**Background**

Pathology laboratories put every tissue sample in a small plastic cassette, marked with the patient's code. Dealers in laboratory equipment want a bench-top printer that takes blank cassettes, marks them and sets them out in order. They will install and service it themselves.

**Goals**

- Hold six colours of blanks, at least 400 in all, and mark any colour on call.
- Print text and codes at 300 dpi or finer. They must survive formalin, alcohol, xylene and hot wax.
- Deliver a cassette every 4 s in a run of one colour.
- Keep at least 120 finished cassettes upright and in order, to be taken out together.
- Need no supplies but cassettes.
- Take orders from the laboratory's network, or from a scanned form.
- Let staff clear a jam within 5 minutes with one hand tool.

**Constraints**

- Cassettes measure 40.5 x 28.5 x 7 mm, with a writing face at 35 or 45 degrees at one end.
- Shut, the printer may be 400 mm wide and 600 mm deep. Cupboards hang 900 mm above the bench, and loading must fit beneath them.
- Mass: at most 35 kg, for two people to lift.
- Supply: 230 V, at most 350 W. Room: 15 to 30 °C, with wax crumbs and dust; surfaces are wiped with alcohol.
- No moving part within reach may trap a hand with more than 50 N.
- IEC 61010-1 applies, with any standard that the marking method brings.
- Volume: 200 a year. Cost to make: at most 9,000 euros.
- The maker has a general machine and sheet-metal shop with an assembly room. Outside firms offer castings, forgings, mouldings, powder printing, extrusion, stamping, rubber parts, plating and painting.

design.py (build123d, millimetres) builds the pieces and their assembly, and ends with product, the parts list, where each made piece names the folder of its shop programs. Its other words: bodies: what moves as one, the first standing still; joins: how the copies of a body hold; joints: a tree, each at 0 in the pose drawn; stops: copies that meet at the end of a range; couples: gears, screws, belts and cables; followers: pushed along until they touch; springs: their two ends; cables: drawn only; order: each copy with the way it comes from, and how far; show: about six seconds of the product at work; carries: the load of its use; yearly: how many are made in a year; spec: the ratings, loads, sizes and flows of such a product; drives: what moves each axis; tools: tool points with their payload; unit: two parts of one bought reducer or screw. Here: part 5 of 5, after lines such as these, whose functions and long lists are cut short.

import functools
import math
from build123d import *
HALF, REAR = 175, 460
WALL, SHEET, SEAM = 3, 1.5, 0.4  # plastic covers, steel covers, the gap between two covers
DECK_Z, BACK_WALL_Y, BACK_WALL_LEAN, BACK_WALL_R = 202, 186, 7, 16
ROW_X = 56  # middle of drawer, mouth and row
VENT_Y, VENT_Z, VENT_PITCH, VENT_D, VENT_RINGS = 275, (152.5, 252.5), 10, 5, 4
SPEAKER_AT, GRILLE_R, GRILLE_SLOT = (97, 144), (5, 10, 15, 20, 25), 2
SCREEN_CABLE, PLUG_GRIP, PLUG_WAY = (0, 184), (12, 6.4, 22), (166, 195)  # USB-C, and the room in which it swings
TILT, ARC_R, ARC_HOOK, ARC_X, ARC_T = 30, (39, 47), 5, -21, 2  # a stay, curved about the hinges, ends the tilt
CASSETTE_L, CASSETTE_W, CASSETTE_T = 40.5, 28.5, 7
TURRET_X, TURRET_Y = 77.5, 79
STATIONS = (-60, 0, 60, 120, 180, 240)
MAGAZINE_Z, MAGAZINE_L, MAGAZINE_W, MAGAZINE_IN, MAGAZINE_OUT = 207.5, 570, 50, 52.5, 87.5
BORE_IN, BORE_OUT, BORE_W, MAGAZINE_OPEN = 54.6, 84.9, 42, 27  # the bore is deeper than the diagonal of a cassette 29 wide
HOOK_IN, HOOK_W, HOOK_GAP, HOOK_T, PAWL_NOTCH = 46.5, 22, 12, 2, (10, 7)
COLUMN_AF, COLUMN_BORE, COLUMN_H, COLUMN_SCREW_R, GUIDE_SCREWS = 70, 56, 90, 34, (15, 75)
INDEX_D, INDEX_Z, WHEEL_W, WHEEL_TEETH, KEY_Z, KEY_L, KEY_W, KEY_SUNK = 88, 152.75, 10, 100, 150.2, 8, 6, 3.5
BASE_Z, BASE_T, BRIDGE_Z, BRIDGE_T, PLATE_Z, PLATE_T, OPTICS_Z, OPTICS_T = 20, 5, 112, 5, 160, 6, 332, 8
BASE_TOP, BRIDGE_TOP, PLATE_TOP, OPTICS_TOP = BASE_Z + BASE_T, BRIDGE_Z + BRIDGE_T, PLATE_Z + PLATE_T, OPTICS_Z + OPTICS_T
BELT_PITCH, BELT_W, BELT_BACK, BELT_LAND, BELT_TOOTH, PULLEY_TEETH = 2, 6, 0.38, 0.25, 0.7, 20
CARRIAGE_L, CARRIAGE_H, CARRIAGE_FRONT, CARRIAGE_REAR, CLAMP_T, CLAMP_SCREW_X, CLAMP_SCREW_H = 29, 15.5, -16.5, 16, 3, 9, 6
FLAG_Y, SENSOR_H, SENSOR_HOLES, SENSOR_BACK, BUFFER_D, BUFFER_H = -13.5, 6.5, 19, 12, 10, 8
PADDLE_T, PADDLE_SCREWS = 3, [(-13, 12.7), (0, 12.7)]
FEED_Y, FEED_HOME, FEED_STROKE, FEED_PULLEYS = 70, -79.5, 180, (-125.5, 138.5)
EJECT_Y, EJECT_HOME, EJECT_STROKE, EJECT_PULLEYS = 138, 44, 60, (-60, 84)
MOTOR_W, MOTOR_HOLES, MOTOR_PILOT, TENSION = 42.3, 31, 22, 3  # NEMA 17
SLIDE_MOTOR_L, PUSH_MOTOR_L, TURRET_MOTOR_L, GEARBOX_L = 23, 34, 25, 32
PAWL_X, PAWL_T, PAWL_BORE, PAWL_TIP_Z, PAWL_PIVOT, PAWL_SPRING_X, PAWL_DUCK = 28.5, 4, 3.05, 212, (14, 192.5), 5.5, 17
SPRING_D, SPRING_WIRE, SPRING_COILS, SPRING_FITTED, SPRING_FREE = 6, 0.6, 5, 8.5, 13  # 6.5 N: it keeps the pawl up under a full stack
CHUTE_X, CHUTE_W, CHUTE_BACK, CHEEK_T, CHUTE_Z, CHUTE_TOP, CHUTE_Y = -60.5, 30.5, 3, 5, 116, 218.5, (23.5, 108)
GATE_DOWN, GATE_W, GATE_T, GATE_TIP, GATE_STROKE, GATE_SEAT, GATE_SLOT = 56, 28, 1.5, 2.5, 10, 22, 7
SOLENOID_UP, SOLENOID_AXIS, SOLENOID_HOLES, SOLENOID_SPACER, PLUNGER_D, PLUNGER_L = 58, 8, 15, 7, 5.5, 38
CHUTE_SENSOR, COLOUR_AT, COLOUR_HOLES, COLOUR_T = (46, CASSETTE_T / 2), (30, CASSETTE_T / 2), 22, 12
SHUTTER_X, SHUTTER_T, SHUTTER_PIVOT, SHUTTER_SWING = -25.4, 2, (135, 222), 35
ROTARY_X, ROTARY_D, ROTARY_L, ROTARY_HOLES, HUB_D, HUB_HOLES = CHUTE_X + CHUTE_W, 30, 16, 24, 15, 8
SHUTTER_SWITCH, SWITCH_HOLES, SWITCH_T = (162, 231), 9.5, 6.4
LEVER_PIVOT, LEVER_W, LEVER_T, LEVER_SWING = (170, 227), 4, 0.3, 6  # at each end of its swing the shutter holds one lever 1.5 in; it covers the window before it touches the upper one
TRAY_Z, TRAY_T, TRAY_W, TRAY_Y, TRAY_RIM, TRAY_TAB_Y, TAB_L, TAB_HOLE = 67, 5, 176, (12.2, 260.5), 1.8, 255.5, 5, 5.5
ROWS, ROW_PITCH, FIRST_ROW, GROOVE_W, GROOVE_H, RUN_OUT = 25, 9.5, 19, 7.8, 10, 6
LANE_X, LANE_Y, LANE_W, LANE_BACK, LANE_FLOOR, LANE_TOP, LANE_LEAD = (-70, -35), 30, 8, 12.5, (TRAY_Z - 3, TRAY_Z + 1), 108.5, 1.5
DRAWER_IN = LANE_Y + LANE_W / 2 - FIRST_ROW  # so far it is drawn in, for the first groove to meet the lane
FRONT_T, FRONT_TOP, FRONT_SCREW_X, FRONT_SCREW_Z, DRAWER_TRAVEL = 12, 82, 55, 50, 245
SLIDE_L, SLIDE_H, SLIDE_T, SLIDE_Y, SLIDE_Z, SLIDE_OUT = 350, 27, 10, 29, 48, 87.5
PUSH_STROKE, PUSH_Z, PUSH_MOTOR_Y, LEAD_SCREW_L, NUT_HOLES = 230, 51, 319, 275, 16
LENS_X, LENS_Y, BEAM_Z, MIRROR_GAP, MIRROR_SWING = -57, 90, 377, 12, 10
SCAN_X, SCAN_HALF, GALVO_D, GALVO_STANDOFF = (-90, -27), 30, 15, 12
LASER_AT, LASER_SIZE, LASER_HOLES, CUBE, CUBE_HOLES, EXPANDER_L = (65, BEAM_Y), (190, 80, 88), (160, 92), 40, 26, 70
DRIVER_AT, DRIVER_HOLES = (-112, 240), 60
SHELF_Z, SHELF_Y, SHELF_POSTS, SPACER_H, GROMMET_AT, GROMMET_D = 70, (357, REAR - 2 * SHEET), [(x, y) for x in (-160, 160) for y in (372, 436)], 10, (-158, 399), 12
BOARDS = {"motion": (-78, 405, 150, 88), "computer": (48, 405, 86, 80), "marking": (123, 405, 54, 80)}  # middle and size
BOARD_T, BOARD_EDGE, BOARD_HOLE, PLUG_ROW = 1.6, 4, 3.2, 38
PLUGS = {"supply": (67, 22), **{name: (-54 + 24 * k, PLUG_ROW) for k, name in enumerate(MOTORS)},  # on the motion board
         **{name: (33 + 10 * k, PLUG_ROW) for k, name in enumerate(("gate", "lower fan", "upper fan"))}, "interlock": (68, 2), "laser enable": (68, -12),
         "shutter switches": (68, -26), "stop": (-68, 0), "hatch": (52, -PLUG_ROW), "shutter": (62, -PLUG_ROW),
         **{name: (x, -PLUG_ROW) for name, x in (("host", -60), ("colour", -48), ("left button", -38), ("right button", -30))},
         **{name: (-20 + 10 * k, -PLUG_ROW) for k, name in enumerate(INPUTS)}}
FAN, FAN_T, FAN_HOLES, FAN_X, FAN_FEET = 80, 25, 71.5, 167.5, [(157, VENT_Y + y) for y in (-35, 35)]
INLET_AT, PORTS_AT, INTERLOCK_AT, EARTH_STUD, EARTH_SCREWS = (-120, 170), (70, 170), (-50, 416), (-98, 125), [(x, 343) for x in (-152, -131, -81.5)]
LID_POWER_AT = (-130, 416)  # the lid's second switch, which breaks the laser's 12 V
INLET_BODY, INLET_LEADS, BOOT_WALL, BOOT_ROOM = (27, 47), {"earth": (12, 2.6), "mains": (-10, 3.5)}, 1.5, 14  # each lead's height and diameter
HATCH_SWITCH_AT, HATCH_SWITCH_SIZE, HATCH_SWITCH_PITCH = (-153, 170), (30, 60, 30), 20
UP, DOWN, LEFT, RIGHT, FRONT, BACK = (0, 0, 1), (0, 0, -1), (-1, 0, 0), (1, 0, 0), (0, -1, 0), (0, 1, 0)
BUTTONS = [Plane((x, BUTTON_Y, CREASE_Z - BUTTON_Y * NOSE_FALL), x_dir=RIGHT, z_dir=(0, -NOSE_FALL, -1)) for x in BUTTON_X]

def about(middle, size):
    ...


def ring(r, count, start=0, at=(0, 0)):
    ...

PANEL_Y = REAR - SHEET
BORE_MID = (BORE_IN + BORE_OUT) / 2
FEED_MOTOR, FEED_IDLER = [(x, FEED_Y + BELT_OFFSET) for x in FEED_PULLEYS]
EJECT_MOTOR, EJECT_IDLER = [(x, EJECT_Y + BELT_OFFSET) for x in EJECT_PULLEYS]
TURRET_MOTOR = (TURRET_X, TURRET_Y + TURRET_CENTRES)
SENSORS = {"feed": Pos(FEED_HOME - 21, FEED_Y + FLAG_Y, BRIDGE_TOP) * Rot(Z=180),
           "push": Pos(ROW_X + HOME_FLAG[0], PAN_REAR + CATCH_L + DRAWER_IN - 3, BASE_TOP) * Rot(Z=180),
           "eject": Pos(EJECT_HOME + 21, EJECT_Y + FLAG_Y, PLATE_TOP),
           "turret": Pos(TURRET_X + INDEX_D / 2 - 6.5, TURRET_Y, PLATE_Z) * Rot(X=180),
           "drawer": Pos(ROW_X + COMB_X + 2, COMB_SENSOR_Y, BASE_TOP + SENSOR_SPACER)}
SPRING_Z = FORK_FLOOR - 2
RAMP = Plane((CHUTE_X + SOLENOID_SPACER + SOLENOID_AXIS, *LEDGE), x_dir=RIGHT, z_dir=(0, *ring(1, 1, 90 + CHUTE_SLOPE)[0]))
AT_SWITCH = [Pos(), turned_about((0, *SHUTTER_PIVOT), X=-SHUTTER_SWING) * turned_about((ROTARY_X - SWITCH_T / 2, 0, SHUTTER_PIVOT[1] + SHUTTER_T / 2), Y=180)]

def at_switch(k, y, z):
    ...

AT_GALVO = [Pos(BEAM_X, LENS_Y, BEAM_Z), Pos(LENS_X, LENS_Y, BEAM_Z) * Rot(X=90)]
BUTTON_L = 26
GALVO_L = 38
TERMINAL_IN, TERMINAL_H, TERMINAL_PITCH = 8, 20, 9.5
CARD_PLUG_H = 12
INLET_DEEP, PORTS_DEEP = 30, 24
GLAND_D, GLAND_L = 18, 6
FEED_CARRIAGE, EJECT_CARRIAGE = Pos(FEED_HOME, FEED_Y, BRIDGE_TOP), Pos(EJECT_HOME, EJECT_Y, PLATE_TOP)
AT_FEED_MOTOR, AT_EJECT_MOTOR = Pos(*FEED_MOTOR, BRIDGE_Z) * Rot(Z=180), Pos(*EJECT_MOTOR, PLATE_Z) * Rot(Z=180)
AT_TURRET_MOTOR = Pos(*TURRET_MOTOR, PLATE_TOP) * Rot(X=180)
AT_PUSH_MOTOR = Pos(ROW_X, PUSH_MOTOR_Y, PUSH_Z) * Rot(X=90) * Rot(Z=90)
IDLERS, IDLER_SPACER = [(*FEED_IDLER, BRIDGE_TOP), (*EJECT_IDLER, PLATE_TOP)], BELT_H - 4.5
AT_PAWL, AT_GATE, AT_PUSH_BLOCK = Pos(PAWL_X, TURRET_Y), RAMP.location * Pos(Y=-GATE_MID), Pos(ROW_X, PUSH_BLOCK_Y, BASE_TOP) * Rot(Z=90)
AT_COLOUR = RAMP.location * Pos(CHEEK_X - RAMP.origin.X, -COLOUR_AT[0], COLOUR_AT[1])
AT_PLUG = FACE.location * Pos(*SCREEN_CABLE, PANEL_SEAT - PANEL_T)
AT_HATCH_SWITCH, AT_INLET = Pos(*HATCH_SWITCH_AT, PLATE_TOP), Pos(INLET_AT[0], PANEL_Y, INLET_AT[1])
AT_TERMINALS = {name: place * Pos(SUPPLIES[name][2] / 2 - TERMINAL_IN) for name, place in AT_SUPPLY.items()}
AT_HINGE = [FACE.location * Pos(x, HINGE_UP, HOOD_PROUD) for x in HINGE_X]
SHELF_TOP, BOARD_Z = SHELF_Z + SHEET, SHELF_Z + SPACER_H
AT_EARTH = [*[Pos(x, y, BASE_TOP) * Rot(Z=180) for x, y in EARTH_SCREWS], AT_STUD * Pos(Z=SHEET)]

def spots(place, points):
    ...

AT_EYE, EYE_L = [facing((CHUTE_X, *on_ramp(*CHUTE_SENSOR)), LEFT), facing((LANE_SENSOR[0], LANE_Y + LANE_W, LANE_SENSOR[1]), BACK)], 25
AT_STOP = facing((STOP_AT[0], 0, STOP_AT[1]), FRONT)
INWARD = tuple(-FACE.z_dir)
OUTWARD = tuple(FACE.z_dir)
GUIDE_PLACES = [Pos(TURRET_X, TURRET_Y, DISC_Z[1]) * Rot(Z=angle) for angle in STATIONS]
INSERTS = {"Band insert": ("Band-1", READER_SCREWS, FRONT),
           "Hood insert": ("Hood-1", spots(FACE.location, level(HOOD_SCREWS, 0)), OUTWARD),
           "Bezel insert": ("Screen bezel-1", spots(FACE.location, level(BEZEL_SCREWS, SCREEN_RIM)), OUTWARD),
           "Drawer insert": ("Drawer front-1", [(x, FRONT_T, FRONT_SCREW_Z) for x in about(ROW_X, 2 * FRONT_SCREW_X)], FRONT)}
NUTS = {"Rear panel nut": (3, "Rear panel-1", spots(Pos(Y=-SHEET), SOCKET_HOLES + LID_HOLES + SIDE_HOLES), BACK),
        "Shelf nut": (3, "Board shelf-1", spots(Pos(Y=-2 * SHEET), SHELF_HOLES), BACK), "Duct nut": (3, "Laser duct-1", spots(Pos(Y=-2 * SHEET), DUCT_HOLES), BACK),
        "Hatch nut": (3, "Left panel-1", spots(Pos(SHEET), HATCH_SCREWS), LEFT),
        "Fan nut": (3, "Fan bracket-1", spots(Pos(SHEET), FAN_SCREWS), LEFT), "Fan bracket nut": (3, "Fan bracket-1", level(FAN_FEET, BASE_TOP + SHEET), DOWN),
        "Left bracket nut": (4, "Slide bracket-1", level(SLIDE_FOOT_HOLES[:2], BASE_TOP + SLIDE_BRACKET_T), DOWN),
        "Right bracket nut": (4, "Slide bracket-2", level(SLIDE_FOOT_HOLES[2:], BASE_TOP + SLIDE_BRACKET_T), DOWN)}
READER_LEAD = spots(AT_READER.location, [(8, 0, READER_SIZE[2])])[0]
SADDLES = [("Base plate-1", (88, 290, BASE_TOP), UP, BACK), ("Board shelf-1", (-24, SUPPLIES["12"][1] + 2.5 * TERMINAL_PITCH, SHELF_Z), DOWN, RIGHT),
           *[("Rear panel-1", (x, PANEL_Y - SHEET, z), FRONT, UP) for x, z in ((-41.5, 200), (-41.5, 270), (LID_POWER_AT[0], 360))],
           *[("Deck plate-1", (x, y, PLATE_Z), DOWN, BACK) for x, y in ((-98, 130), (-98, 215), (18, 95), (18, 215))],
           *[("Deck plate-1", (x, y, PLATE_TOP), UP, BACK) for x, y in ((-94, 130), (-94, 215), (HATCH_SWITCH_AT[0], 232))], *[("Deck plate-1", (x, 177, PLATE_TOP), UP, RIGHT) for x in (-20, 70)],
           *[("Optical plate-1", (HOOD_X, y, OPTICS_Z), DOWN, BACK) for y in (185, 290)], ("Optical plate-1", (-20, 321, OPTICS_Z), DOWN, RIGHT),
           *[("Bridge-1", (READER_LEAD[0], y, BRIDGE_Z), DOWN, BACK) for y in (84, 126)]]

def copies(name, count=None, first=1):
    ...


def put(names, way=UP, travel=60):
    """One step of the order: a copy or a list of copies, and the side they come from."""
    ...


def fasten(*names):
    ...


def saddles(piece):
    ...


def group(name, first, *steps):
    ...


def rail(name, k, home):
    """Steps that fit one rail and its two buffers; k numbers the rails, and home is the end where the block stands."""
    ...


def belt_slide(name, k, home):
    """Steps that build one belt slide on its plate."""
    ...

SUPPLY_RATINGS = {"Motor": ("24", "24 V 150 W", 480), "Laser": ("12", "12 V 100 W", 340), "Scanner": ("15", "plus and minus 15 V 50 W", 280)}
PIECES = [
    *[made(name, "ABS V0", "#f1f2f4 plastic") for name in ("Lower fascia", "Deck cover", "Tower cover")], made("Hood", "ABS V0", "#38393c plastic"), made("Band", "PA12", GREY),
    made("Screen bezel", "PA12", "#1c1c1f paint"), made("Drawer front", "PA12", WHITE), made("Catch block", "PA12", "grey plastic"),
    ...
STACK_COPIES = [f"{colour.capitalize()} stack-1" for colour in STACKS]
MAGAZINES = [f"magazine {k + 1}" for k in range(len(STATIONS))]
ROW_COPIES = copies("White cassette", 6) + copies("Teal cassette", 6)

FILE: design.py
# ---- Cables; none is shown

def cable(d, colour, start, legs, end, lead=None, on="frame"):
    """Each leg runs along an axis, to a coordinate or to the end's; lead is a point before start, on the body that on names."""
    points = [Vector(p) for p in (lead, start) if p]
    for leg in legs.split():
        axis, corner = "xyz".index(leg[0]), list(points[-1])
        corner[axis] = float(leg[1:] or tuple(end)[axis])
        points.append(Vector(corner))
    points[-1] = Vector(end)
    ways = [(b - a).normalized() for a, b in zip(points, points[1:])]
    through = [(on, points[0], ways[0])]
    for corner, a, b in zip(points[1:], ways, ways[1:]):
        reach = CABLE_BEND * d * math.tan(math.radians(a.get_angle(b)) / 2)
        through += [("frame", corner - a * reach, a)] * (through[-1][0] == "frame") + [("frame", corner + b * reach, b)]
    return {"d": d, "finish": f"{colour} plastic", "through": [[body, list(p), list(way)] for body, p, way in through + [("frame", points[-1], ways[-1])]]}


def spot(place, *point):
    return spots(place, [point])[0]


def plug(name, aside=0):
    return spot(Pos(*BOARDS["motion"][:2], BOARD_Z) * Pos(Y=aside), *PLUGS[name], BOARD_T)


def card(name, x, row):
    return spot(Pos(*BOARDS[name][:2], BOARD_Z), x, row * (BOARDS[name][3] / 2 - 7), CARD_PLUG_H)


def terminal(supply, k):
    """From one end: live, neutral, earth, and the outputs; a twin lead ends between its two."""
    return spot(AT_TERMINALS[supply], 0, (k - 3) * TERMINAL_PITCH, TERMINAL_H)


def socket(motor, length=SLIDE_MOTOR_L):
    return spot(motor, 0, -MOTOR_W / 2 - 4, 5 - length)


def sensor(name, up=8):
    return spot(SENSORS[name], SENSOR_BACK + 4, 0, up)


def earth(k):
    return spot(AT_EARTH[k], 9, 0, 9)


def hatch_switch(aside, up):
    return spot(AT_HATCH_SWITCH, aside, HATCH_SWITCH_SIZE[1] / 2 + GLAND_L, GLAND_D / 2 + 1 + up)


def shutter_switch(place, aside, out=0):
    return spot(place, ROTARY_X - SWITCH_T / 2 + aside, SHUTTER_SWITCH[0] + 10 + out, SHUTTER_SWITCH[1] + aside)


def inlet(lead):
    return spot(AT_INLET, 0, -INLET_DEEP, INLET_LEADS[lead][0])


def laser(x):
    return spot(Pos(*LASER_AT, OPTICS_TOP), x, LASER_SIZE[1] / 2, 20)


def driver(x, end, z):
    return spot(Pos(*DRIVER_AT, OPTICS_TOP), x, end * (DRIVER_HOLES / 2 + 7), z)


CABLE_BEND = 3.5  # diameters

# Rails. Mains 230 V 1.5 A: the fused and switched C14 inlet, in its boot, to the three supplies in a chain, by sheathed flat twin cable of 0.75 mm2 under the shelf, in its own grommet and saddle.
# Earth goes to its own screw in the base plate; from two more there, to a stud in the rear panel and to each supply's terminal. Sides, hatch, lid and tower wall are screwed to earthed metal on bare seats.
# 24 V 6.5 A (motor supply): motion board 5 A and computer 0.7 A. 12 V 8.5 A (laser supply): laser and its fans 6.7 A. Plus and minus 15 V 1.7 A (scanner supply): galvanometer driver.
# 5 V and 3.3 V (made on the motion board): controller and sensors. 5 V by USB (computer): display, barcode reader and marking card.
# Each of the four steppers has its own driver and four-core lead on the motion board, set by a fixed resistor to its motor's current, 1.2 A at most, but the turret's to a fifth and the row pusher's to a quarter; gate and shutter each have a MOSFET with a diode; the fans run on 24 V.
# Five slot sensors, two reflective sensors, the colour sensor, the open shutter's switch and two buttons each have an input there. The galvanometers and their encoders hang on their driver.
# There is no brake. The lid's switch, the stop button and one contact of the hatch's safety switch in series feed a relay, which drops to open the laser's enable loop and put the stepper drivers to sleep.
# As a second channel, the safety switch's other contact and the lid's power switch, in series, break the laser's 12 V. A second relay lies in the enable loop, which is a dry contact with no load; its coil runs through the shut shutter's switch
# and a MOSFET of the controller, which reads the relay back. In each cycle the relay must drop and the other switch make before the ejector moves, and both change back before the laser marks.
# If they don't, or if lid or hatch was open or the stop button pressed, the controller holds that MOSFET off until RESET is pressed.
# Only leads of one kind share a plug: JST VH 2 the supply, XH 4 motors, XH 2 fans, XA 2 solenoids, XH 3 the lid, XA 3 the hatch, XA 4 the stop button, ZH 2 the laser's enable, ZH 3 the host, PH 2 buttons, PH 3 sensors, PH 4 colour, PH 5 the shutter's switches.
# Ties hold the leads in their saddles and gather them in between; ties and plugs are not drawn
CABLES = [
    cable(2.6, "green-yellow", inlet("earth"), "y365 x y z", earth(0)),  # earth
    cable(2.6, "green-yellow", earth(3), "y378 x y z", earth(1)),  # earth of the rear panel
    cable(2.6, "green-yellow", earth(2), "z60 y z", terminal("24", 2)),  # earth
    cable(2.6, "green-yellow", earth(2), "z66 y x z", terminal("15", 2)),  # earth
    cable(2.6, "green-yellow", terminal("15", 2), "z57 x z", terminal("12", 2)),  # earth
    cable(3.5, "white", inlet("mains"), f"y{GROMMET_AT[1]} x{GROMMET_AT[0]} z59 y x z", terminal("15", 0.85)),  # live and neutral
    cable(3.5, "white", terminal("15", 0.15), "z63 x z", terminal("12", 0.15)),  # live and neutral
    cable(3.5, "white", terminal("12", 0.85), "z63 x y z", terminal("24", 0.5)),  # live and neutral
    cable(2.8, "red", terminal("24", 4), "z129 x-33 y x z", plug("supply")),  # 24 V, twin
    cable(2.4, "red", terminal("24", 5), "z123 y300 x z102 y z", card("computer", 27, -1)),  # 24 V, twin
    cable(3, "yellow", terminal("12", 5), "z60 y327 z x y", hatch_switch(-3.5, 2.5)),  # 12 V, twin
    cable(3, "yellow", hatch_switch(3.5, 2.5), "y300 z280 y x z", (LID_POWER_AT[0] + 4, PANEL_Y - 9, LID_POWER_AT[1] - 9)),  # 12 V, twin
    cable(3, "yellow", (LID_POWER_AT[0] - 4, PANEL_Y - 9, LID_POWER_AT[1] - 9), "z303 y363 x z y", laser(70)),  # 12 V, twin; its return core runs past the lid's switch uncut
    cable(3, "orange", terminal("15", 5), "z60 y300 x-169 z x y", driver(-4, 1, 12)),  # 15 V, three cores
    cable(3.5, "black", plug("feed motor"), "z111 x-165 y306 z x y", socket(AT_FEED_MOTOR)),
    cable(3.5, "black", plug("ejector motor"), "z105 y372 x y246 z y", socket(AT_EJECT_MOTOR)),
    cable(3.5, "black", plug("pusher motor"), "z135 y417 x96 y z x", socket(AT_PUSH_MOTOR, PUSH_MOTOR_L)),
    cable(3.5, "black", plug("turret motor"), "z111 y258 z x y", socket(AT_TURRET_MOTOR, TURRET_MOTOR_L + GEARBOX_L)),
    cable(2.5, "black", spot(AT_GATE, 0, 25, SOLENOID_UP), "x-97.5 y105 z175 y276 x-72 z108 y x z", plug("gate"), spot(AT_GATE, 0, 5, SOLENOID_UP)),
    cable(2.5, "black", (ROTARY_X - ROTARY_L, *SHUTTER_PIVOT), "x-94 y186 z179 y264 z141 x y z", plug("shutter")),
    *[cable(1.6, colour, shutter_switch(AT_SWITCH[0], k), f"y{192 + k} x{k - 90.5} z{175 + k} y{270 + k} z{144 + k} x y z", plug("shutter switches", k - 3))
      for colour, k in (("red", -0.9), ("black", 0.9))],  # shutter shut
    *[cable(1.6, colour, shutter_switch(AT_SWITCH[1], k, 3), f"y{180 + k} x{-90.5 - k} z{170.5 + k} y{264 + k} z{153 + k} x y z", plug("shutter switches", 3 + k), shutter_switch(AT_SWITCH[1], k))
      for colour, k in (("red", -0.9), ("black", 0.9))],  # shutter open
    cable(2.5, "grey", plug("hatch"), "z138 y315 x z y", hatch_switch(0, -4)),
    cable(2.5, "grey", plug("stop"), "z102 y145 z x y", spot(AT_STOP, 0, 0, -BUTTON_L)),
    cable(2.5, "black", plug("lower fan"), "z111 x z y", (FAN_X - FAN_T + 4, VENT_Y + FAN / 2, VENT_Z[0] + 25)),
    cable(2.5, "black", plug("upper fan"), "z105 x168 y354 z x y", (FAN_X - FAN_T + 4, VENT_Y + FAN / 2, VENT_Z[1] - 25)),
    cable(1.6, "red", plug("interlock", -2.5), "z108 x y z", (INTERLOCK_AT[0] + 6, PANEL_Y - 9, INTERLOCK_AT[1] - 9)),
    cable(1.6, "black", plug("interlock", 2.5), "z114 x-39 y z399 x z", (INTERLOCK_AT[0] - 6, PANEL_Y - 9, INTERLOCK_AT[1] - 9)),
    cable(2.5, "grey", plug("laser enable"), "z x y", laser(30)),
    cable(2.5, "grey", plug("host"), "z102 y393 x-114 y x z", card("computer", -27, -1)),
    cable(2.5, "grey", plug("colour"), "z156 y249 x-100 y z x", spot(AT_COLOUR, -COLOUR_T, 0, 0)),
    cable(2.5, "grey", BUTTONS[0].offset(-BUTTON_L - 8).origin, "y33 z153 y x z", plug("left button"), BUTTONS[0].offset(-BUTTON_L).origin),
    cable(2.5, "grey", BUTTONS[1].offset(-BUTTON_L - 8).origin, "y33 x18 z156 y249 x-54 z114 y x z", plug("right button"), BUTTONS[1].offset(-BUTTON_L).origin),
    cable(2.5, "grey", plug("feed"), "z105 y339 z147 y x-126 z x", sensor("feed")),

    cable(2.5, "grey", plug("eject"), "z105 y345 x-66 y255 z y174 x102 y x", sensor("eject")),
    cable(2.5, "grey", plug("push"), "z99 y x6 z x", sensor("push")),
    cable(2.5, "grey", plug("turret"), "z114 y141 x141 z y x", sensor("turret")),
    cable(2.5, "grey", Vector(sensor("drawer", 3)) + (12, 0, -4), "y240 x88 y309 z108 x y z", plug("drawer"), sensor("drawer", 3)),  # taped to the base plate, under the drawer
    cable(2.5, "grey", plug("chute"), "z108 y349 x-99 z150 y z x", spot(AT_EYE[0], 0, 0, EYE_L)),
    cable(2.5, "grey", plug("lane"), "z111 y237 x y150 z y", spot(AT_EYE[1], 0, 0, EYE_L)),
    cable(4, "black", spot(AT_PLUG, 0, 0, -48), "z318 y321 x y z", card("computer", -12, -1), spot(AT_PLUG, 0, 0, -PLUG_GRIP[2]), "screen"),  # display; its bend takes up the screen's tilt
    cable(1.6, "red", card("computer", 10, -1), "z114 y147 x135 z y x", (HALF - SHEET - 15, *SPEAKER_AT)),  # speaker
    cable(1.6, "black", card("computer", 16, -1), "z111 y144 x138 z y x", (HALF - SHEET - 15, SPEAKER_AT[0], SPEAKER_AT[1] + 5)),  # speaker
    cable(3, "black", card("computer", 0, -1), "z y225 x y", READER_LEAD),  # barcode reader; the bridge lies between it and the feed's belt
    cable(3.5, "black", card("computer", 27, 1), "z108 x z", card("marking", 0, 1)),  # USB
    cable(4, "grey", card("marking", -9, -1), "z117 x42 z x y", driver(9, 1, 24)),  # the mirrors' positions
    cable(4, "grey", card("marking", 9, -1), "z111 x165 z x y", laser(50)),  # the laser's pulses
    cable(3.5, "black", driver(9, -1, 26), "y189 z x y", spot(AT_GALVO[0], 0, 11, GALVO_STANDOFF + GALVO_L - 4)),  # first galvanometer
    cable(3.5, "black", driver(-4, -1, 14), "y120 z327 y z x", spot(AT_GALVO[1], -11, 0, GALVO_STANDOFF + GALVO_L - 4)),  # second galvanometer
    cable(4, "blue", card("computer", -25, 1), "z111 x-6 y399 z x y", (PORTS_AT[0] - 21, PANEL_Y - PORTS_DEEP, PORTS_AT[1])),  # USB 2.0
    cable(4, "blue", card("computer", -8, 1), "z129 x96 y399 x z y", (PORTS_AT[0] - 3, PANEL_Y - PORTS_DEEP, PORTS_AT[1])),  # USB 3.0
    cable(4, "blue", card("computer", 9, 1), "z123 x y405 z y", (PORTS_AT[0] + 19, PANEL_Y - PORTS_DEEP, PORTS_AT[1])),  # Ethernet
]

ORDER = [
    # The base plate hangs in a turning fixture until its feet are on; every screw that goes in from below comes before them
    {"put": ["Base plate-1"]}, *saddles("Base plate-1"), put(copies("Earth tag", 3)), put(copies("Earth lock washer", 3)), *fasten("Earth screw"),
    *rail("Pusher", 3, BACK), group("catch", "Catch block-1", put("Magnet-1", FRONT, 10)), put("@catch"), *fasten("Catch screw"),
    group("pusher", "Pusher bracket-1", put(["Pusher motor-1", "Lead screw-1", "Lead nut-1"], BACK, 290), *fasten("Pusher motor screw")),
    put("@pusher", BACK, 290), *fasten("Pusher bracket screw", "Lead nut screw"), put("Slot sensor-2"), *fasten("Pusher sensor screw"),
    put(copies("Sensor spacer", 2)), put("Slot sensor-5"), *fasten("Drawer sensor screw"),
    put(copies("Bridge post", 4) + copies("Plate post", 4) + copies("Upright", 4)), *fasten("Base post screw"),
    group("left bracket", "Slide bracket-1", *fasten("Left bracket nut")), group("right bracket", "Slide bracket-2", *fasten("Right bracket nut")),
    group("drawer", "Drawer front-1", *fasten("Drawer insert"), put("Drawer pan-1", BACK), *fasten("Drawer front screw"),
          put(["Slide outer rail-1", "Slide inner rail-1"], LEFT), *fasten("Left pan screw with thread lock"), put(["Slide outer rail-2", "Slide inner rail-2"], RIGHT), *fasten("Right pan screw with thread lock"),
          put("@left bracket", LEFT), *fasten("Left slide screw"), put("@right bracket", RIGHT), *fasten("Right slide screw")),
    put("@drawer", FRONT, 390), *fasten("Slide bracket screw"), put("Collector-1"), *[put(name) for name in ROW_COPIES],  # collector and cassettes go in last, with the drawer open
    group("lane", "Lane-1", put("Lane plate-1", FRONT), *fasten("Lane plate screw"), put("Reflective sensor-2", BACK, 30), put("Sensor nut-2", BACK, 30)), put("@lane"), *fasten("Lane screw"),
    *[put([f"{name} supply-1", f"{name} terminal cover-1"]) for name in SUPPLY_RATINGS], *fasten("Supply screw"),
    group("fans", "Fan bracket-1", *fasten("Fan nut", "Fan bracket nut"), put(copies("Fan", 2), LEFT), *fasten("Fan screw"),
          put(copies("Long fan seal", 2), RIGHT, 10), put(copies("Short fan seal", 2), RIGHT, 10)), put("@fans", RIGHT), *fasten("Fan bracket screw"),
    put(copies("Foot nut", 4), DOWN), put(copies("Foot", 4), DOWN),
    group("shelf", "Board shelf-1", put(copies("Board standoff", 12), DOWN, 15), *fasten("Shelf nut"), put("Grommet-1", UP, 10), *saddles("Board shelf-1")),
    put(copies("Shelf standoff", 4)), put("@shelf"), *fasten("Shelf screw"), put(["Motion board-1", "Computer-1", "Marking card-1"]), *fasten("Board screw"),
    group("bridge", "Bridge-1", *saddles("Bridge-1"), *belt_slide("Feed", 1, LEFT), *fasten("Feed carriage screw"), put("Paddle-1", RIGHT), *fasten("Paddle screw"),
          put("Slot sensor-1", LEFT), *fasten("Feed sensor screw")),
    put("@bridge", UP, 240), *fasten("Bridge screw"),
    group("arm", "Ejector arm-1", put("Pawl spring-1"), put("Pawl-1"), put("Pawl pin-1", FRONT, 20)),
    group("gate", ["Gate solenoid-1", "Gate plunger-1"], put("Gate blade-1", -RAMP.z_dir, 20), put("Gate cross pin-1", RAMP.y_dir, 15)),
    group("cheek", "Chute cheek-1", put(copies("Solenoid spacer", 2), RIGHT, 15), put("@gate", RIGHT), *fasten("Solenoid screw with thread lock"),
          put(["Colour sensor-1", "Reflective sensor-1"], LEFT, 30), put("Sensor nut-1", LEFT, 30), *fasten("Colour sensor screw")),
    group("shutter", "Shutter bracket-1", put(["Shutter solenoid-1", "Shutter hub-1"], LEFT, 30), *fasten("Shutter solenoid screw with thread lock"),
          put("Shutter-1", RIGHT, 30), *fasten("Shutter screw"), *[put([f"Shutter switch-{k}", f"Shutter switch lever-{k}"], LEFT, 30) for k in (1, 2)], *fasten("Shutter switch screw")),
    group("chute", "Chute-1", put("@cheek", LEFT), *fasten("Cheek screw"), put("Throat cover-1", LEFT), put("Throat thumb screw-1", LEFT, 20), put("@shutter", RIGHT, 30), *fasten("Shutter bracket screw")),
    group("spindle", "Spindle-1", put("Disc dowel-1", UP, 15)),
    group("deck", "Deck plate-1", *saddles("Deck plate-1"), put("Spindle housing-1"), *fasten("Housing screw"), put(["Bearing outer ring-2", "Bearing inner ring-2"]),
          put("@spindle", UP, 100), put("Bearing spacer-1", DOWN, 90), put(["Bearing outer ring-1", "Bearing inner ring-1"], DOWN), put("Spindle spacer-1", DOWN), put("Spindle key-1", RIGHT, 15),
          put("Index disc-1", DOWN), put("Turret wheel-1", DOWN), put("Lock nut-1", DOWN), put("Slot sensor-4", RIGHT), *fasten("Turret sensor screw"),
          put(["Turret motor-1", "Turret motor shaft-1"]), *fasten("Turret motor screw"), put("Turret pulley-1", DOWN), put("Turret pulley set screw-1", RIGHT, 12),
          {"put": ["Turret belt-1"], "in_place": "wound"}, *belt_slide("Ejector", 2, RIGHT), put("Slot sensor-3", RIGHT), *fasten("Ejector sensor screw"),
          put("@arm"), *fasten("Ejector arm screw"), put(copies("Chute dowel", 2), UP, 15), put("@chute"), *fasten("Chute screw"),
          put("Hatch interlock switch-1"), *fasten("Hatch switch screw")),
    put("@deck", UP, 240), *fasten("Deck plate screw"),
    *[group(f"galvanometer {k}", [f"Galvanometer-{k}", f"Galvanometer rotor-{k}"], put(f"Scan mirror-{k}", way, 15)) for k, way in ((1, DOWN), (2, BACK))],
    group("lens", "Lens-1", put("Lens lock ring-1", UP, 20), put("Lens cover glass-1", DOWN, 20)),
    group("scan head", "Scan block-1", put("Galvanometer dowel-1", UP, 15), put("Galvanometer dowel-2", FRONT, 15), put("@galvanometer 1"), put("@galvanometer 2", FRONT),
          *fasten("First galvanometer screw", "Second galvanometer screw"), put("Lens ring-1", DOWN), *fasten("Lens ring screw"), put("@lens", DOWN)),
    group("fold", "Fold mirror-1", put("Beam expander-1", FRONT)),
    group("optics", "Optical plate-1", *saddles("Optical plate-1"), put("Focus bracket-1"), *fasten("Focus bracket screw"), put("@scan head", FRONT), *fasten("Focus screw"), put("Beam tube-1", BACK),
          put("@fold", BACK), *fasten("Fold mirror screw"), put("Galvanometer driver-1"), *fasten("Driver screw"), put("Marking shield-1", DOWN), *fasten("Shield screw")),
    put("@optics", UP, 150), *fasten("Optical plate screw"), put("Laser-1"), *fasten("Laser screw"), put("Panel stay-1", LEFT, 15), put("Rear stay-1", BACK, 15),
    group("fascia", "Lower fascia-1", put("Stop button-1", FRONT), put("Button nut-3", BACK, 30)), put("@fascia", FRONT, 80), put(copies("Fascia screw"), UP, 420),
    group("band", "Band-1", *fasten("Band insert"), put("Barcode reader-1", BACK, 30), *fasten("Reader screw"), put(copies("Band tape", 4), DOWN, 10)), put("@band", FRONT),
    group("screen back", "Screen back-1", put("Screen stay-1", OUTWARD), *fasten("Screen stay screw"), put(copies("Display pad", 2), OUTWARD, 10),
          put(copies("Hinge foot", 2) + copies("Hinge leaf", 2), OUTWARD), *fasten("Hinge leaf screw with thread lock")),
    group("screen", "Screen bezel-1", *fasten("Bezel insert"), put(copies("Display tape", 2), INWARD), put("Touch display-1", INWARD), put("@screen back", INWARD), *fasten("Bezel screw"),
          put("Display plug-1", INWARD, 15)),
    group("hood", "Hood-1", *fasten("Hood insert"), put("Hinge plate-1", INWARD), *fasten("Hinge plate screw"), put("@screen", OUTWARD), *fasten("Hinge foot screw")),
    group("tower", "Tower cover-1", put("Button-1", BUTTONS[0].z_dir), put("Button nut-1", -BUTTONS[0].z_dir, 26), put("@hood", FRONT, 260),
          *fasten("Left hood screw"), put("Tower wall-1", RIGHT), *fasten("Right hood screw")),
    {"put": ["@tower"], "path": [[0, 0, 30], [0, -12, 0], [0, 0, 310]]}, *fasten("Tower wall screw"), put(copies("Deck standoff", 3)),
    group("deck cover", "Deck cover-1", put("Button-2", BUTTONS[1].z_dir), put("Button nut-2", -BUTTONS[1].z_dir, 24)), put("@deck cover", UP, 340), *fasten("Deck cover screw"),
    group("hub", "Turret disc-1", put("Column dowel-1", UP, 15), put("Turret column-1"), *fasten("Column screw"), put(copies("Magazine guide", 6)),
          *[put(copies("Guide screw", 2, 2 * k + 1), (*ring(1, 1, angle)[0], 0), 25) for k, angle in enumerate(STATIONS)]),
    put("@hub", UP, 240), *fasten("Disc screw"), put("Column cap-1"),
    group("duct", "Laser duct-1", *fasten("Duct nut")),
    group("rear", "Rear panel-1", *fasten("Rear panel nut"), put("Earth stud-1", BACK, 15), *[put(name, FRONT, 15) for name in ("Earth tag-4", "Earth lock washer-4", "Earth nut-1")],
          put(["Mains inlet-1", "Port panel-1"], BACK), *fasten("Socket screw", "Interlock screw"), put("Inlet boot-1", FRONT),
          put(["Lid interlock switch-1", "Lid power switch-1"], FRONT), put(copies("Interlock nut", 4), FRONT, 10), *saddles("Rear panel-1"),
          put("@duct", FRONT), *fasten("Duct screw")),
    put("@rear", BACK, 130), *fasten("Rear panel screw", "Rear stay screw"),
    group("right side", "Right panel-1", put("Speaker-1", LEFT)), group("left side", "Left panel-1", *fasten("Hatch nut")),
    {"put": ["@right side"], "path": [[0, 6, 0], [60, 0, 0]]}, {"put": ["@left side"], "path": [[0, 6, 0], [-60, 0, 0]]},
    *fasten("Panel rear screw", "Stay screw"),
    group("hatch", "Service hatch-1", put(copies("Hatch stud", 2), LEFT, 15), put("Hatch key-1", RIGHT, 15), put(copies("Hatch key nut", 2), RIGHT, 15)), put("@hatch", LEFT), *fasten("Hatch screw"),
    {"put": ["Lid-1"], "path": [[0, 6, 0], [0, 0, 60]]}, *fasten("Lid screw"),
    *[step for k in range(6) for step in (group(f"magazine {k + 1}", f"Magazine-{k + 1}", put(copies("Magazine lip", 2, 2 * k + 1), DOWN), put(copies("Lip screw", 4, 4 * k + 1), DOWN, 15)),
                                          put(f"@magazine {k + 1}", UP, 600))],
    put("Yellow cassette-1", UP, 600), put(STACK_COPIES, UP, 600),
]


def joint(name, kind, at, axis, span=None, on="frame", **more):
    return {"name": name, "type": kind, "on": on, "moves": name, "at": list(at), "axis": list(axis), **({"range": list(span)} if span else {}), **more}


def drive(name, by, rated, peak, speed):
    return {"joint": name, "by": by, "rated": rated, "peak": peak, "speed": speed, "brake": False}


def stop(name, at, *between):
    return {"joint": name, "at": at, "between": list(between)}


DEGREES_PER_MM = 360 / (PULLEY_TEETH * BELT_PITCH)
SPRING_X = PAWL_X + PAWL_SPRING_X
PAWL_LEAD, THIRD_ROW = PAWL_X - (TURRET_X - BORE_MID + CASSETTE_W / 2), 2 * ROW_PITCH - DRAWER_IN
PUSH_RANGE, DRAWER_RANGE = [(-DRAWER_IN, travel - DRAWER_IN) for travel in (PUSH_STROKE, DRAWER_TRAVEL)]
CASSETTE_TRAVEL = (BORE_IN + CASSETTE_W / 2 - BORE_MID, TURRET_X - BORE_MID - CASSETTE_W / 2 - CHUTE_X)

product = {
    "name": "Laser cassette printer with six-magazine turret",
    "yearly": 200,
    "pieces": {name: entry for piece in PIECES for name, entry in piece.items()},
    "bodies": {
        "frame": ["Base plate-1"],
        "turret": ["Spindle-1", "Spindle spacer-1", "Bearing spacer-1", "Spindle key-1", "Index disc-1", "Turret wheel-1", "Lock nut-1", "Turret disc-1", "Turret column-1", "Column cap-1",
                   "Disc dowel-1", "Column dowel-1", *copies("Bearing inner ring", 2), *copies("Magazine guide", 6), *copies("Guide screw", 12), *copies("Disc screw"), *copies("Column screw")],
        **{name: [f"Magazine-{k + 1}", *copies("Magazine lip", 2, 2 * k + 1), *copies("Lip screw", 4, 4 * k + 1), STACK_COPIES[k]] for k, name in enumerate(MAGAZINES)},
        "cassette": ["Yellow cassette-1"],
        "turret rotor": ["Turret motor shaft-1", "Turret pulley-1", "Turret pulley set screw-1"],
        "ejector": ["Ejector rail block-1", "Belt carriage-2", "Belt clamp-2", "Flag pin-2", "Ejector arm-1", "Pawl pin-1", "Pawl spring-1", *copies("Ejector arm screw"), *copies("Ejector clamp screw")],
        "pawl": ["Pawl-1"],
        "ejector rotor": ["Slide motor shaft-2", "Motor pulley-2", "Pulley set screw-2"],
        "ejector idler": ["Idler pulley-2"],
        "gate": ["Gate plunger-1", "Gate blade-1", "Gate cross pin-1"],
        "shutter": ["Shutter hub-1", "Shutter-1", *copies("Shutter screw")],
        "shut lever": ["Shutter switch lever-1"],
        "open lever": ["Shutter switch lever-2"],
        "row feed": ["Feed rail block-1", "Belt carriage-1", "Belt clamp-1", "Flag pin-1", "Paddle-1", *copies("Feed carriage screw"), *copies("Feed clamp screw"), *copies("Paddle screw")],
        "feed rotor": ["Slide motor shaft-1", "Motor pulley-1", "Pulley set screw-1"],
        "feed idler": ["Idler pulley-1"],
        "row pusher": ["Pusher rail block-1", "Catch block-1", "Magnet-1", "Lead nut-1", *copies("Catch screw"), *copies("Lead nut screw")],
        "pusher rotor": ["Lead screw-1"],
        "first mirror": ["Galvanometer rotor-1", "Scan mirror-1"],
        "second mirror": ["Galvanometer rotor-2", "Scan mirror-2"],
        "screen": ["Screen bezel-1", "Screen back-1", "Touch display-1", *copies("Display tape", 2), *copies("Display pad", 2), "Display plug-1", "Screen stay-1", *copies("Hinge leaf", 2),
                   *copies("Hinge leaf screw with thread lock"), *copies("Screen stay screw"), *copies("Bezel screw"), *copies("Bezel insert")],
        "drawer": ["Drawer front-1", "Drawer pan-1", "Collector-1", *copies("Slide inner rail", 2), *copies("Drawer insert"), *copies("Drawer front screw"),
                   *copies("Left pan screw with thread lock"), *copies("Right pan screw with thread lock"), *ROW_COPIES],
    },
    "joins": [
        *[[insert, cover, "press"] for name, (cover, _, _) in INSERTS.items() for insert in copies(name)],  # melted in, not pressed cold
        *[[nut, sheet, "press"] for name, (_, sheet, _, _) in NUTS.items() for nut in copies(name)],
        *[[standoff, "Board shelf-1", "press"] for standoff in copies("Board standoff", 12)], ["Earth stud-1", "Rear panel-1", "press"],
        *[[stud, "Service hatch-1", "press"] for stud in copies("Hatch stud", 2)], ["Inlet boot-1", "Mains inlet-1", "press"],
        *[[f"Bearing outer ring-{k}", "Spindle housing-1", "press"] for k in (1, 2)],
        *[[f"Bearing inner ring-{k}", "Spindle-1", "press"] for k in (1, 2)],
        *[[f"Flag pin-{k}", f"Belt carriage-{k}", "press"] for k in (1, 2)],
        ["Pawl pin-1", "Ejector arm-1", "press"], ["Gate cross pin-1", "Gate blade-1", "press"], *[[dowel, "Deck plate-1", "press"] for dowel in copies("Chute dowel", 2)],
        ["Disc dowel-1", "Spindle-1", "press"], ["Column dowel-1", "Turret disc-1", "press"], *[[dowel, "Scan block-1", "press"] for dowel in copies("Galvanometer dowel", 2)],
        ["Display plug-1", "Touch display-1", "press"],  # its socket's springs grip it
        *[[f"Scan mirror-{k}", f"Galvanometer rotor-{k}", "glue"] for k in (1, 2)],
        ["Magnet-1", "Catch block-1", "glue"], ["Speaker-1", "Right panel-1", "glue"],
        *[[tape, piece, "glue"] for tape in copies("Band tape", 4) for piece in ("Band-1", "Lower fascia-1")],
        *[[tape, piece, "glue"] for tape in copies("Display tape", 2) for piece in ("Touch display-1", "Screen bezel-1")],
        *[[pad, "Screen back-1", "glue"] for pad in copies("Display pad", 2)], *[[seal, "Fan bracket-1", "glue"] for seal in copies("Long fan seal", 2) + copies("Short fan seal", 2)],
        *[[f"Wire saddle-{k + 1}", saddle[0], "glue"] for k, saddle in enumerate(SADDLES)],
        ["Collector-1", "Drawer pan-1", "rests"], ["Column cap-1", "Turret column-1", "rests"], ["Grommet-1", "Board shelf-1", "snap"],
    ],
    "joints": [
        joint("turret", "hinge", (TURRET_X, TURRET_Y, DECK_Z), UP),
        *[joint(name, "slide", (place * Pos(HOOK_IN)).position, UP, (0, COLUMN_H), "turret", comes_out=True) for name, place in zip(MAGAZINES, GUIDE_PLACES)],
        joint("turret rotor", "hinge", (*TURRET_MOTOR, PLATE_TOP), UP),
        joint("ejector", "slide", EJECT_CARRIAGE.position, LEFT, (0, EJECT_STROKE), after={"shutter": SHUTTER_SWING, "cassette": EJECT_STROKE - PAWL_LEAD}),
        joint("ejector rotor", "hinge", (*EJECT_MOTOR, PLATE_Z), UP), joint("ejector idler", "hinge", IDLERS[1], UP),
        joint("pawl", "hinge", (PAWL_X + PAWL_PIVOT[0], TURRET_Y, PAWL_PIVOT[1]), FRONT, (0, PAWL_DUCK), "ejector"),
        joint("cassette", "slide", (TURRET_X - BORE_MID, TURRET_Y, MAGAZINE_Z), LEFT, CASSETTE_TRAVEL, "magazine 5", comes_out=True, after={"shutter": SHUTTER_SWING}),  # it then falls freely to gate and lane
        joint("gate", "slide", AT_GATE.position, RAMP.z_dir, (0, GATE_STROKE)),
        joint("shutter", "hinge", (SHUTTER_X, *SHUTTER_PIVOT), LEFT, (0, SHUTTER_SWING)),
        *[joint(name, "hinge", (ROTARY_X - SWITCH_T / 2, *at_switch(k, *LEVER_PIVOT)), RIGHT, (0, LEVER_SWING)) for k, name in enumerate(("shut lever", "open lever"))],
        joint("row feed", "slide", FEED_CARRIAGE.position, RIGHT, (0, FEED_STROKE), after={"drawer": THIRD_ROW}),
        joint("feed rotor", "hinge", (*FEED_MOTOR, BRIDGE_Z), UP), joint("feed idler", "hinge", IDLERS[0], UP),
        joint("row pusher", "slide", AT_PUSH_BLOCK.position, FRONT, PUSH_RANGE, after={"drawer": DRAWER_RANGE[1]}),
        joint("pusher rotor", "hinge", AT_PUSH_MOTOR.position, FRONT),
        joint("first mirror", "hinge", AT_GALVO[0].position, UP, about(0, 2 * MIRROR_SWING)),
        joint("second mirror", "hinge", AT_GALVO[1].position, FRONT, about(0, 2 * MIRROR_SWING)),
        joint("screen", "hinge", AT_HINGE[0].position, LEFT, (0, TILT), holds_by=["Hinge foot-1", "Hinge leaf-1"]),
        joint("drawer", "slide", (ROW_X, SLIDE_Y, SLIDE_Z), FRONT, DRAWER_RANGE, after={"row pusher": PUSH_RANGE[0]}),
    ],
    "stops": [
        stop("ejector", 0, "Ejector rail block-1", "Buffer-4"), stop("ejector", EJECT_STROKE, "Ejector rail block-1", "Buffer-3"),
        stop("row feed", 0, "Feed rail block-1", "Buffer-1"), stop("row feed", FEED_STROKE, "Feed rail block-1", "Buffer-2"),
        stop("row pusher", PUSH_RANGE[0], "Pusher rail block-1", "Buffer-6"), stop("row pusher", PUSH_RANGE[1], "Pusher rail block-1", "Buffer-5"),
        stop("gate", 0, "Gate plunger-1", "Chute-1"), stop("gate", GATE_STROKE, "Gate plunger-1", "Gate solenoid-1"),
        stop("drawer", DRAWER_RANGE[0], "Drawer pan-1", "Catch block-1"), stop("drawer", DRAWER_RANGE[1], "Slide inner rail-1", "Slide outer rail-1"),
        stop("screen", TILT, "Screen stay-1", "Hinge plate-1"),
        stop("pawl", 0, "Pawl-1", "Ejector arm-1"), *[stop(name, 0, f"Magazine-{k + 1}", "Turret disc-1") for k, name in enumerate(MAGAZINES)],
        stop("cassette", CASSETTE_TRAVEL[0], "Yellow cassette-1", "Magazine-5"),
    ],
    "couples": [
        {"follows": "turret rotor", "drive": "turret", "ratio": WHEEL_TEETH / PULLEY_TEETH, "between": ["Turret pulley-1", "Turret wheel-1"], "belt": "Turret belt-1"},
        {"follows": "ejector rotor", "drive": "ejector", "ratio": -DEGREES_PER_MM, "between": ["Motor pulley-2", "Belt clamp-2"], "belt": "Ejector belt-1"},
        {"follows": "ejector idler", "drive": "ejector rotor", "ratio": 1, "between": ["Idler pulley-2", "Motor pulley-2"], "belt": "Ejector belt-1"},
        {"follows": "feed rotor", "drive": "row feed", "ratio": DEGREES_PER_MM, "between": ["Motor pulley-1", "Belt clamp-1"], "belt": "Feed belt-1"},
        {"follows": "feed idler", "drive": "feed rotor", "ratio": 1, "between": ["Idler pulley-1", "Motor pulley-1"], "belt": "Feed belt-1"},
        {"follows": "pusher rotor", "drive": "row pusher", "ratio": -360 / 8, "between": ["Lead screw-1", "Lead nut-1"], "unit": True},
    ],
    "followers": [{"joint": "shut lever", "between": ["Shutter switch lever-1", "Shutter-1"], "toward": 1}, {"joint": "open lever", "between": ["Shutter switch lever-2", "Shutter-1"], "toward": -1}],
    "springs": [{"copy": "Pawl spring-1", "from": ["ejector", [SPRING_X, TURRET_Y, SPRING_Z]], "to": ["pawl", [SPRING_X, TURRET_Y, SPRING_Z + SPRING_FITTED]]}],
    "drives": [
        drive("turret", ["Turret motor-1", "Turret motor shaft-1"], 0.42, 0.63, 150),  # 25 to 1 in all, at a fifth of the current; at the peak the motor stalls, with 20 N in the belt and 7 N at a magazine's corner
        drive("ejector", ["Slide motor-2", "Slide motor shaft-2"], 20, 26, 200),
        drive("gate", ["Gate solenoid-1", "Gate plunger-1"], 0.8, 8, 150),
        drive("shutter", ["Shutter solenoid-1", "Shutter hub-1"], 0.02, 0.02, 700),  # direct, and only switched on and off
        drive("row feed", ["Slide motor-1", "Slide motor shaft-1"], 20, 26, 200),  # the motor stalls at 27 N
        drive("row pusher", ["Pusher motor-1", "Lead screw-1"], 20, 30, 80),  # at a quarter of the current the motor stalls at 30 N
        drive("first mirror", ["Galvanometer-1", "Galvanometer rotor-1"], 0.002, 0.008, 600),
        drive("second mirror", ["Galvanometer-2", "Galvanometer rotor-2"], 0.002, 0.008, 600),
    ],
    "tools": [{"on": "Pawl-1", "at": [PAWL_X, TURRET_Y, PAWL_TIP_Z - 2], "payload_kg": 0.0025},
              {"on": "Paddle-1", "at": [FEED_HOME + CARRIAGE_L / 2 + PADDLE_T, LANE_Y + LANE_W / 2, TRAY_Z + CASSETTE_L / 2], "payload_kg": 0.0025}],
    "carries": [{"on": ["Collector-1"], "newtons": 4}],
    "cables": CABLES,
    "order": ORDER,
    "show": [
        {"move": {"screen": 20, "turret": 120, "row pusher": THIRD_ROW, "drawer": THIRD_ROW}, "seconds": 1},
        {"move": {"turret": 0, "shutter": SHUTTER_SWING}, "seconds": 1},
        {"move": {"ejector": PAWL_LEAD}, "seconds": 0.1},
        {"move": {"ejector": EJECT_STROKE, "cassette": EJECT_STROKE - PAWL_LEAD}, "seconds": 0.3},
        {"move": {"ejector": 0}, "seconds": 0.3},
        {"move": {"shutter": 0, "first mirror": 3, "second mirror": 4}, "seconds": 0.1},
        {"move": {"first mirror": 1.5, "second mirror": -0.5}, "seconds": 0.3},
        {"move": {"first mirror": 0, "second mirror": 0, "gate": GATE_STROKE}, "seconds": 0.15},
        {"move": {"gate": 0, "row feed": FEED_STROKE}, "seconds": 0.9},
        {"move": {"row feed": 0}, "seconds": 0.9},
        {"move": {"row pusher": THIRD_ROW + ROW_PITCH, "drawer": THIRD_ROW + ROW_PITCH}, "seconds": 0.3},
        {"move": {"row pusher": 130, "drawer": 130}, "seconds": 1.5},
    ],
    "spec": {"size": [2 * HALF, 500, MAGAZINE_Z + MAGAZINE_L], "grams": 30000, "volts": 230, "watts": 350, "celsius": [15, 30]},
}
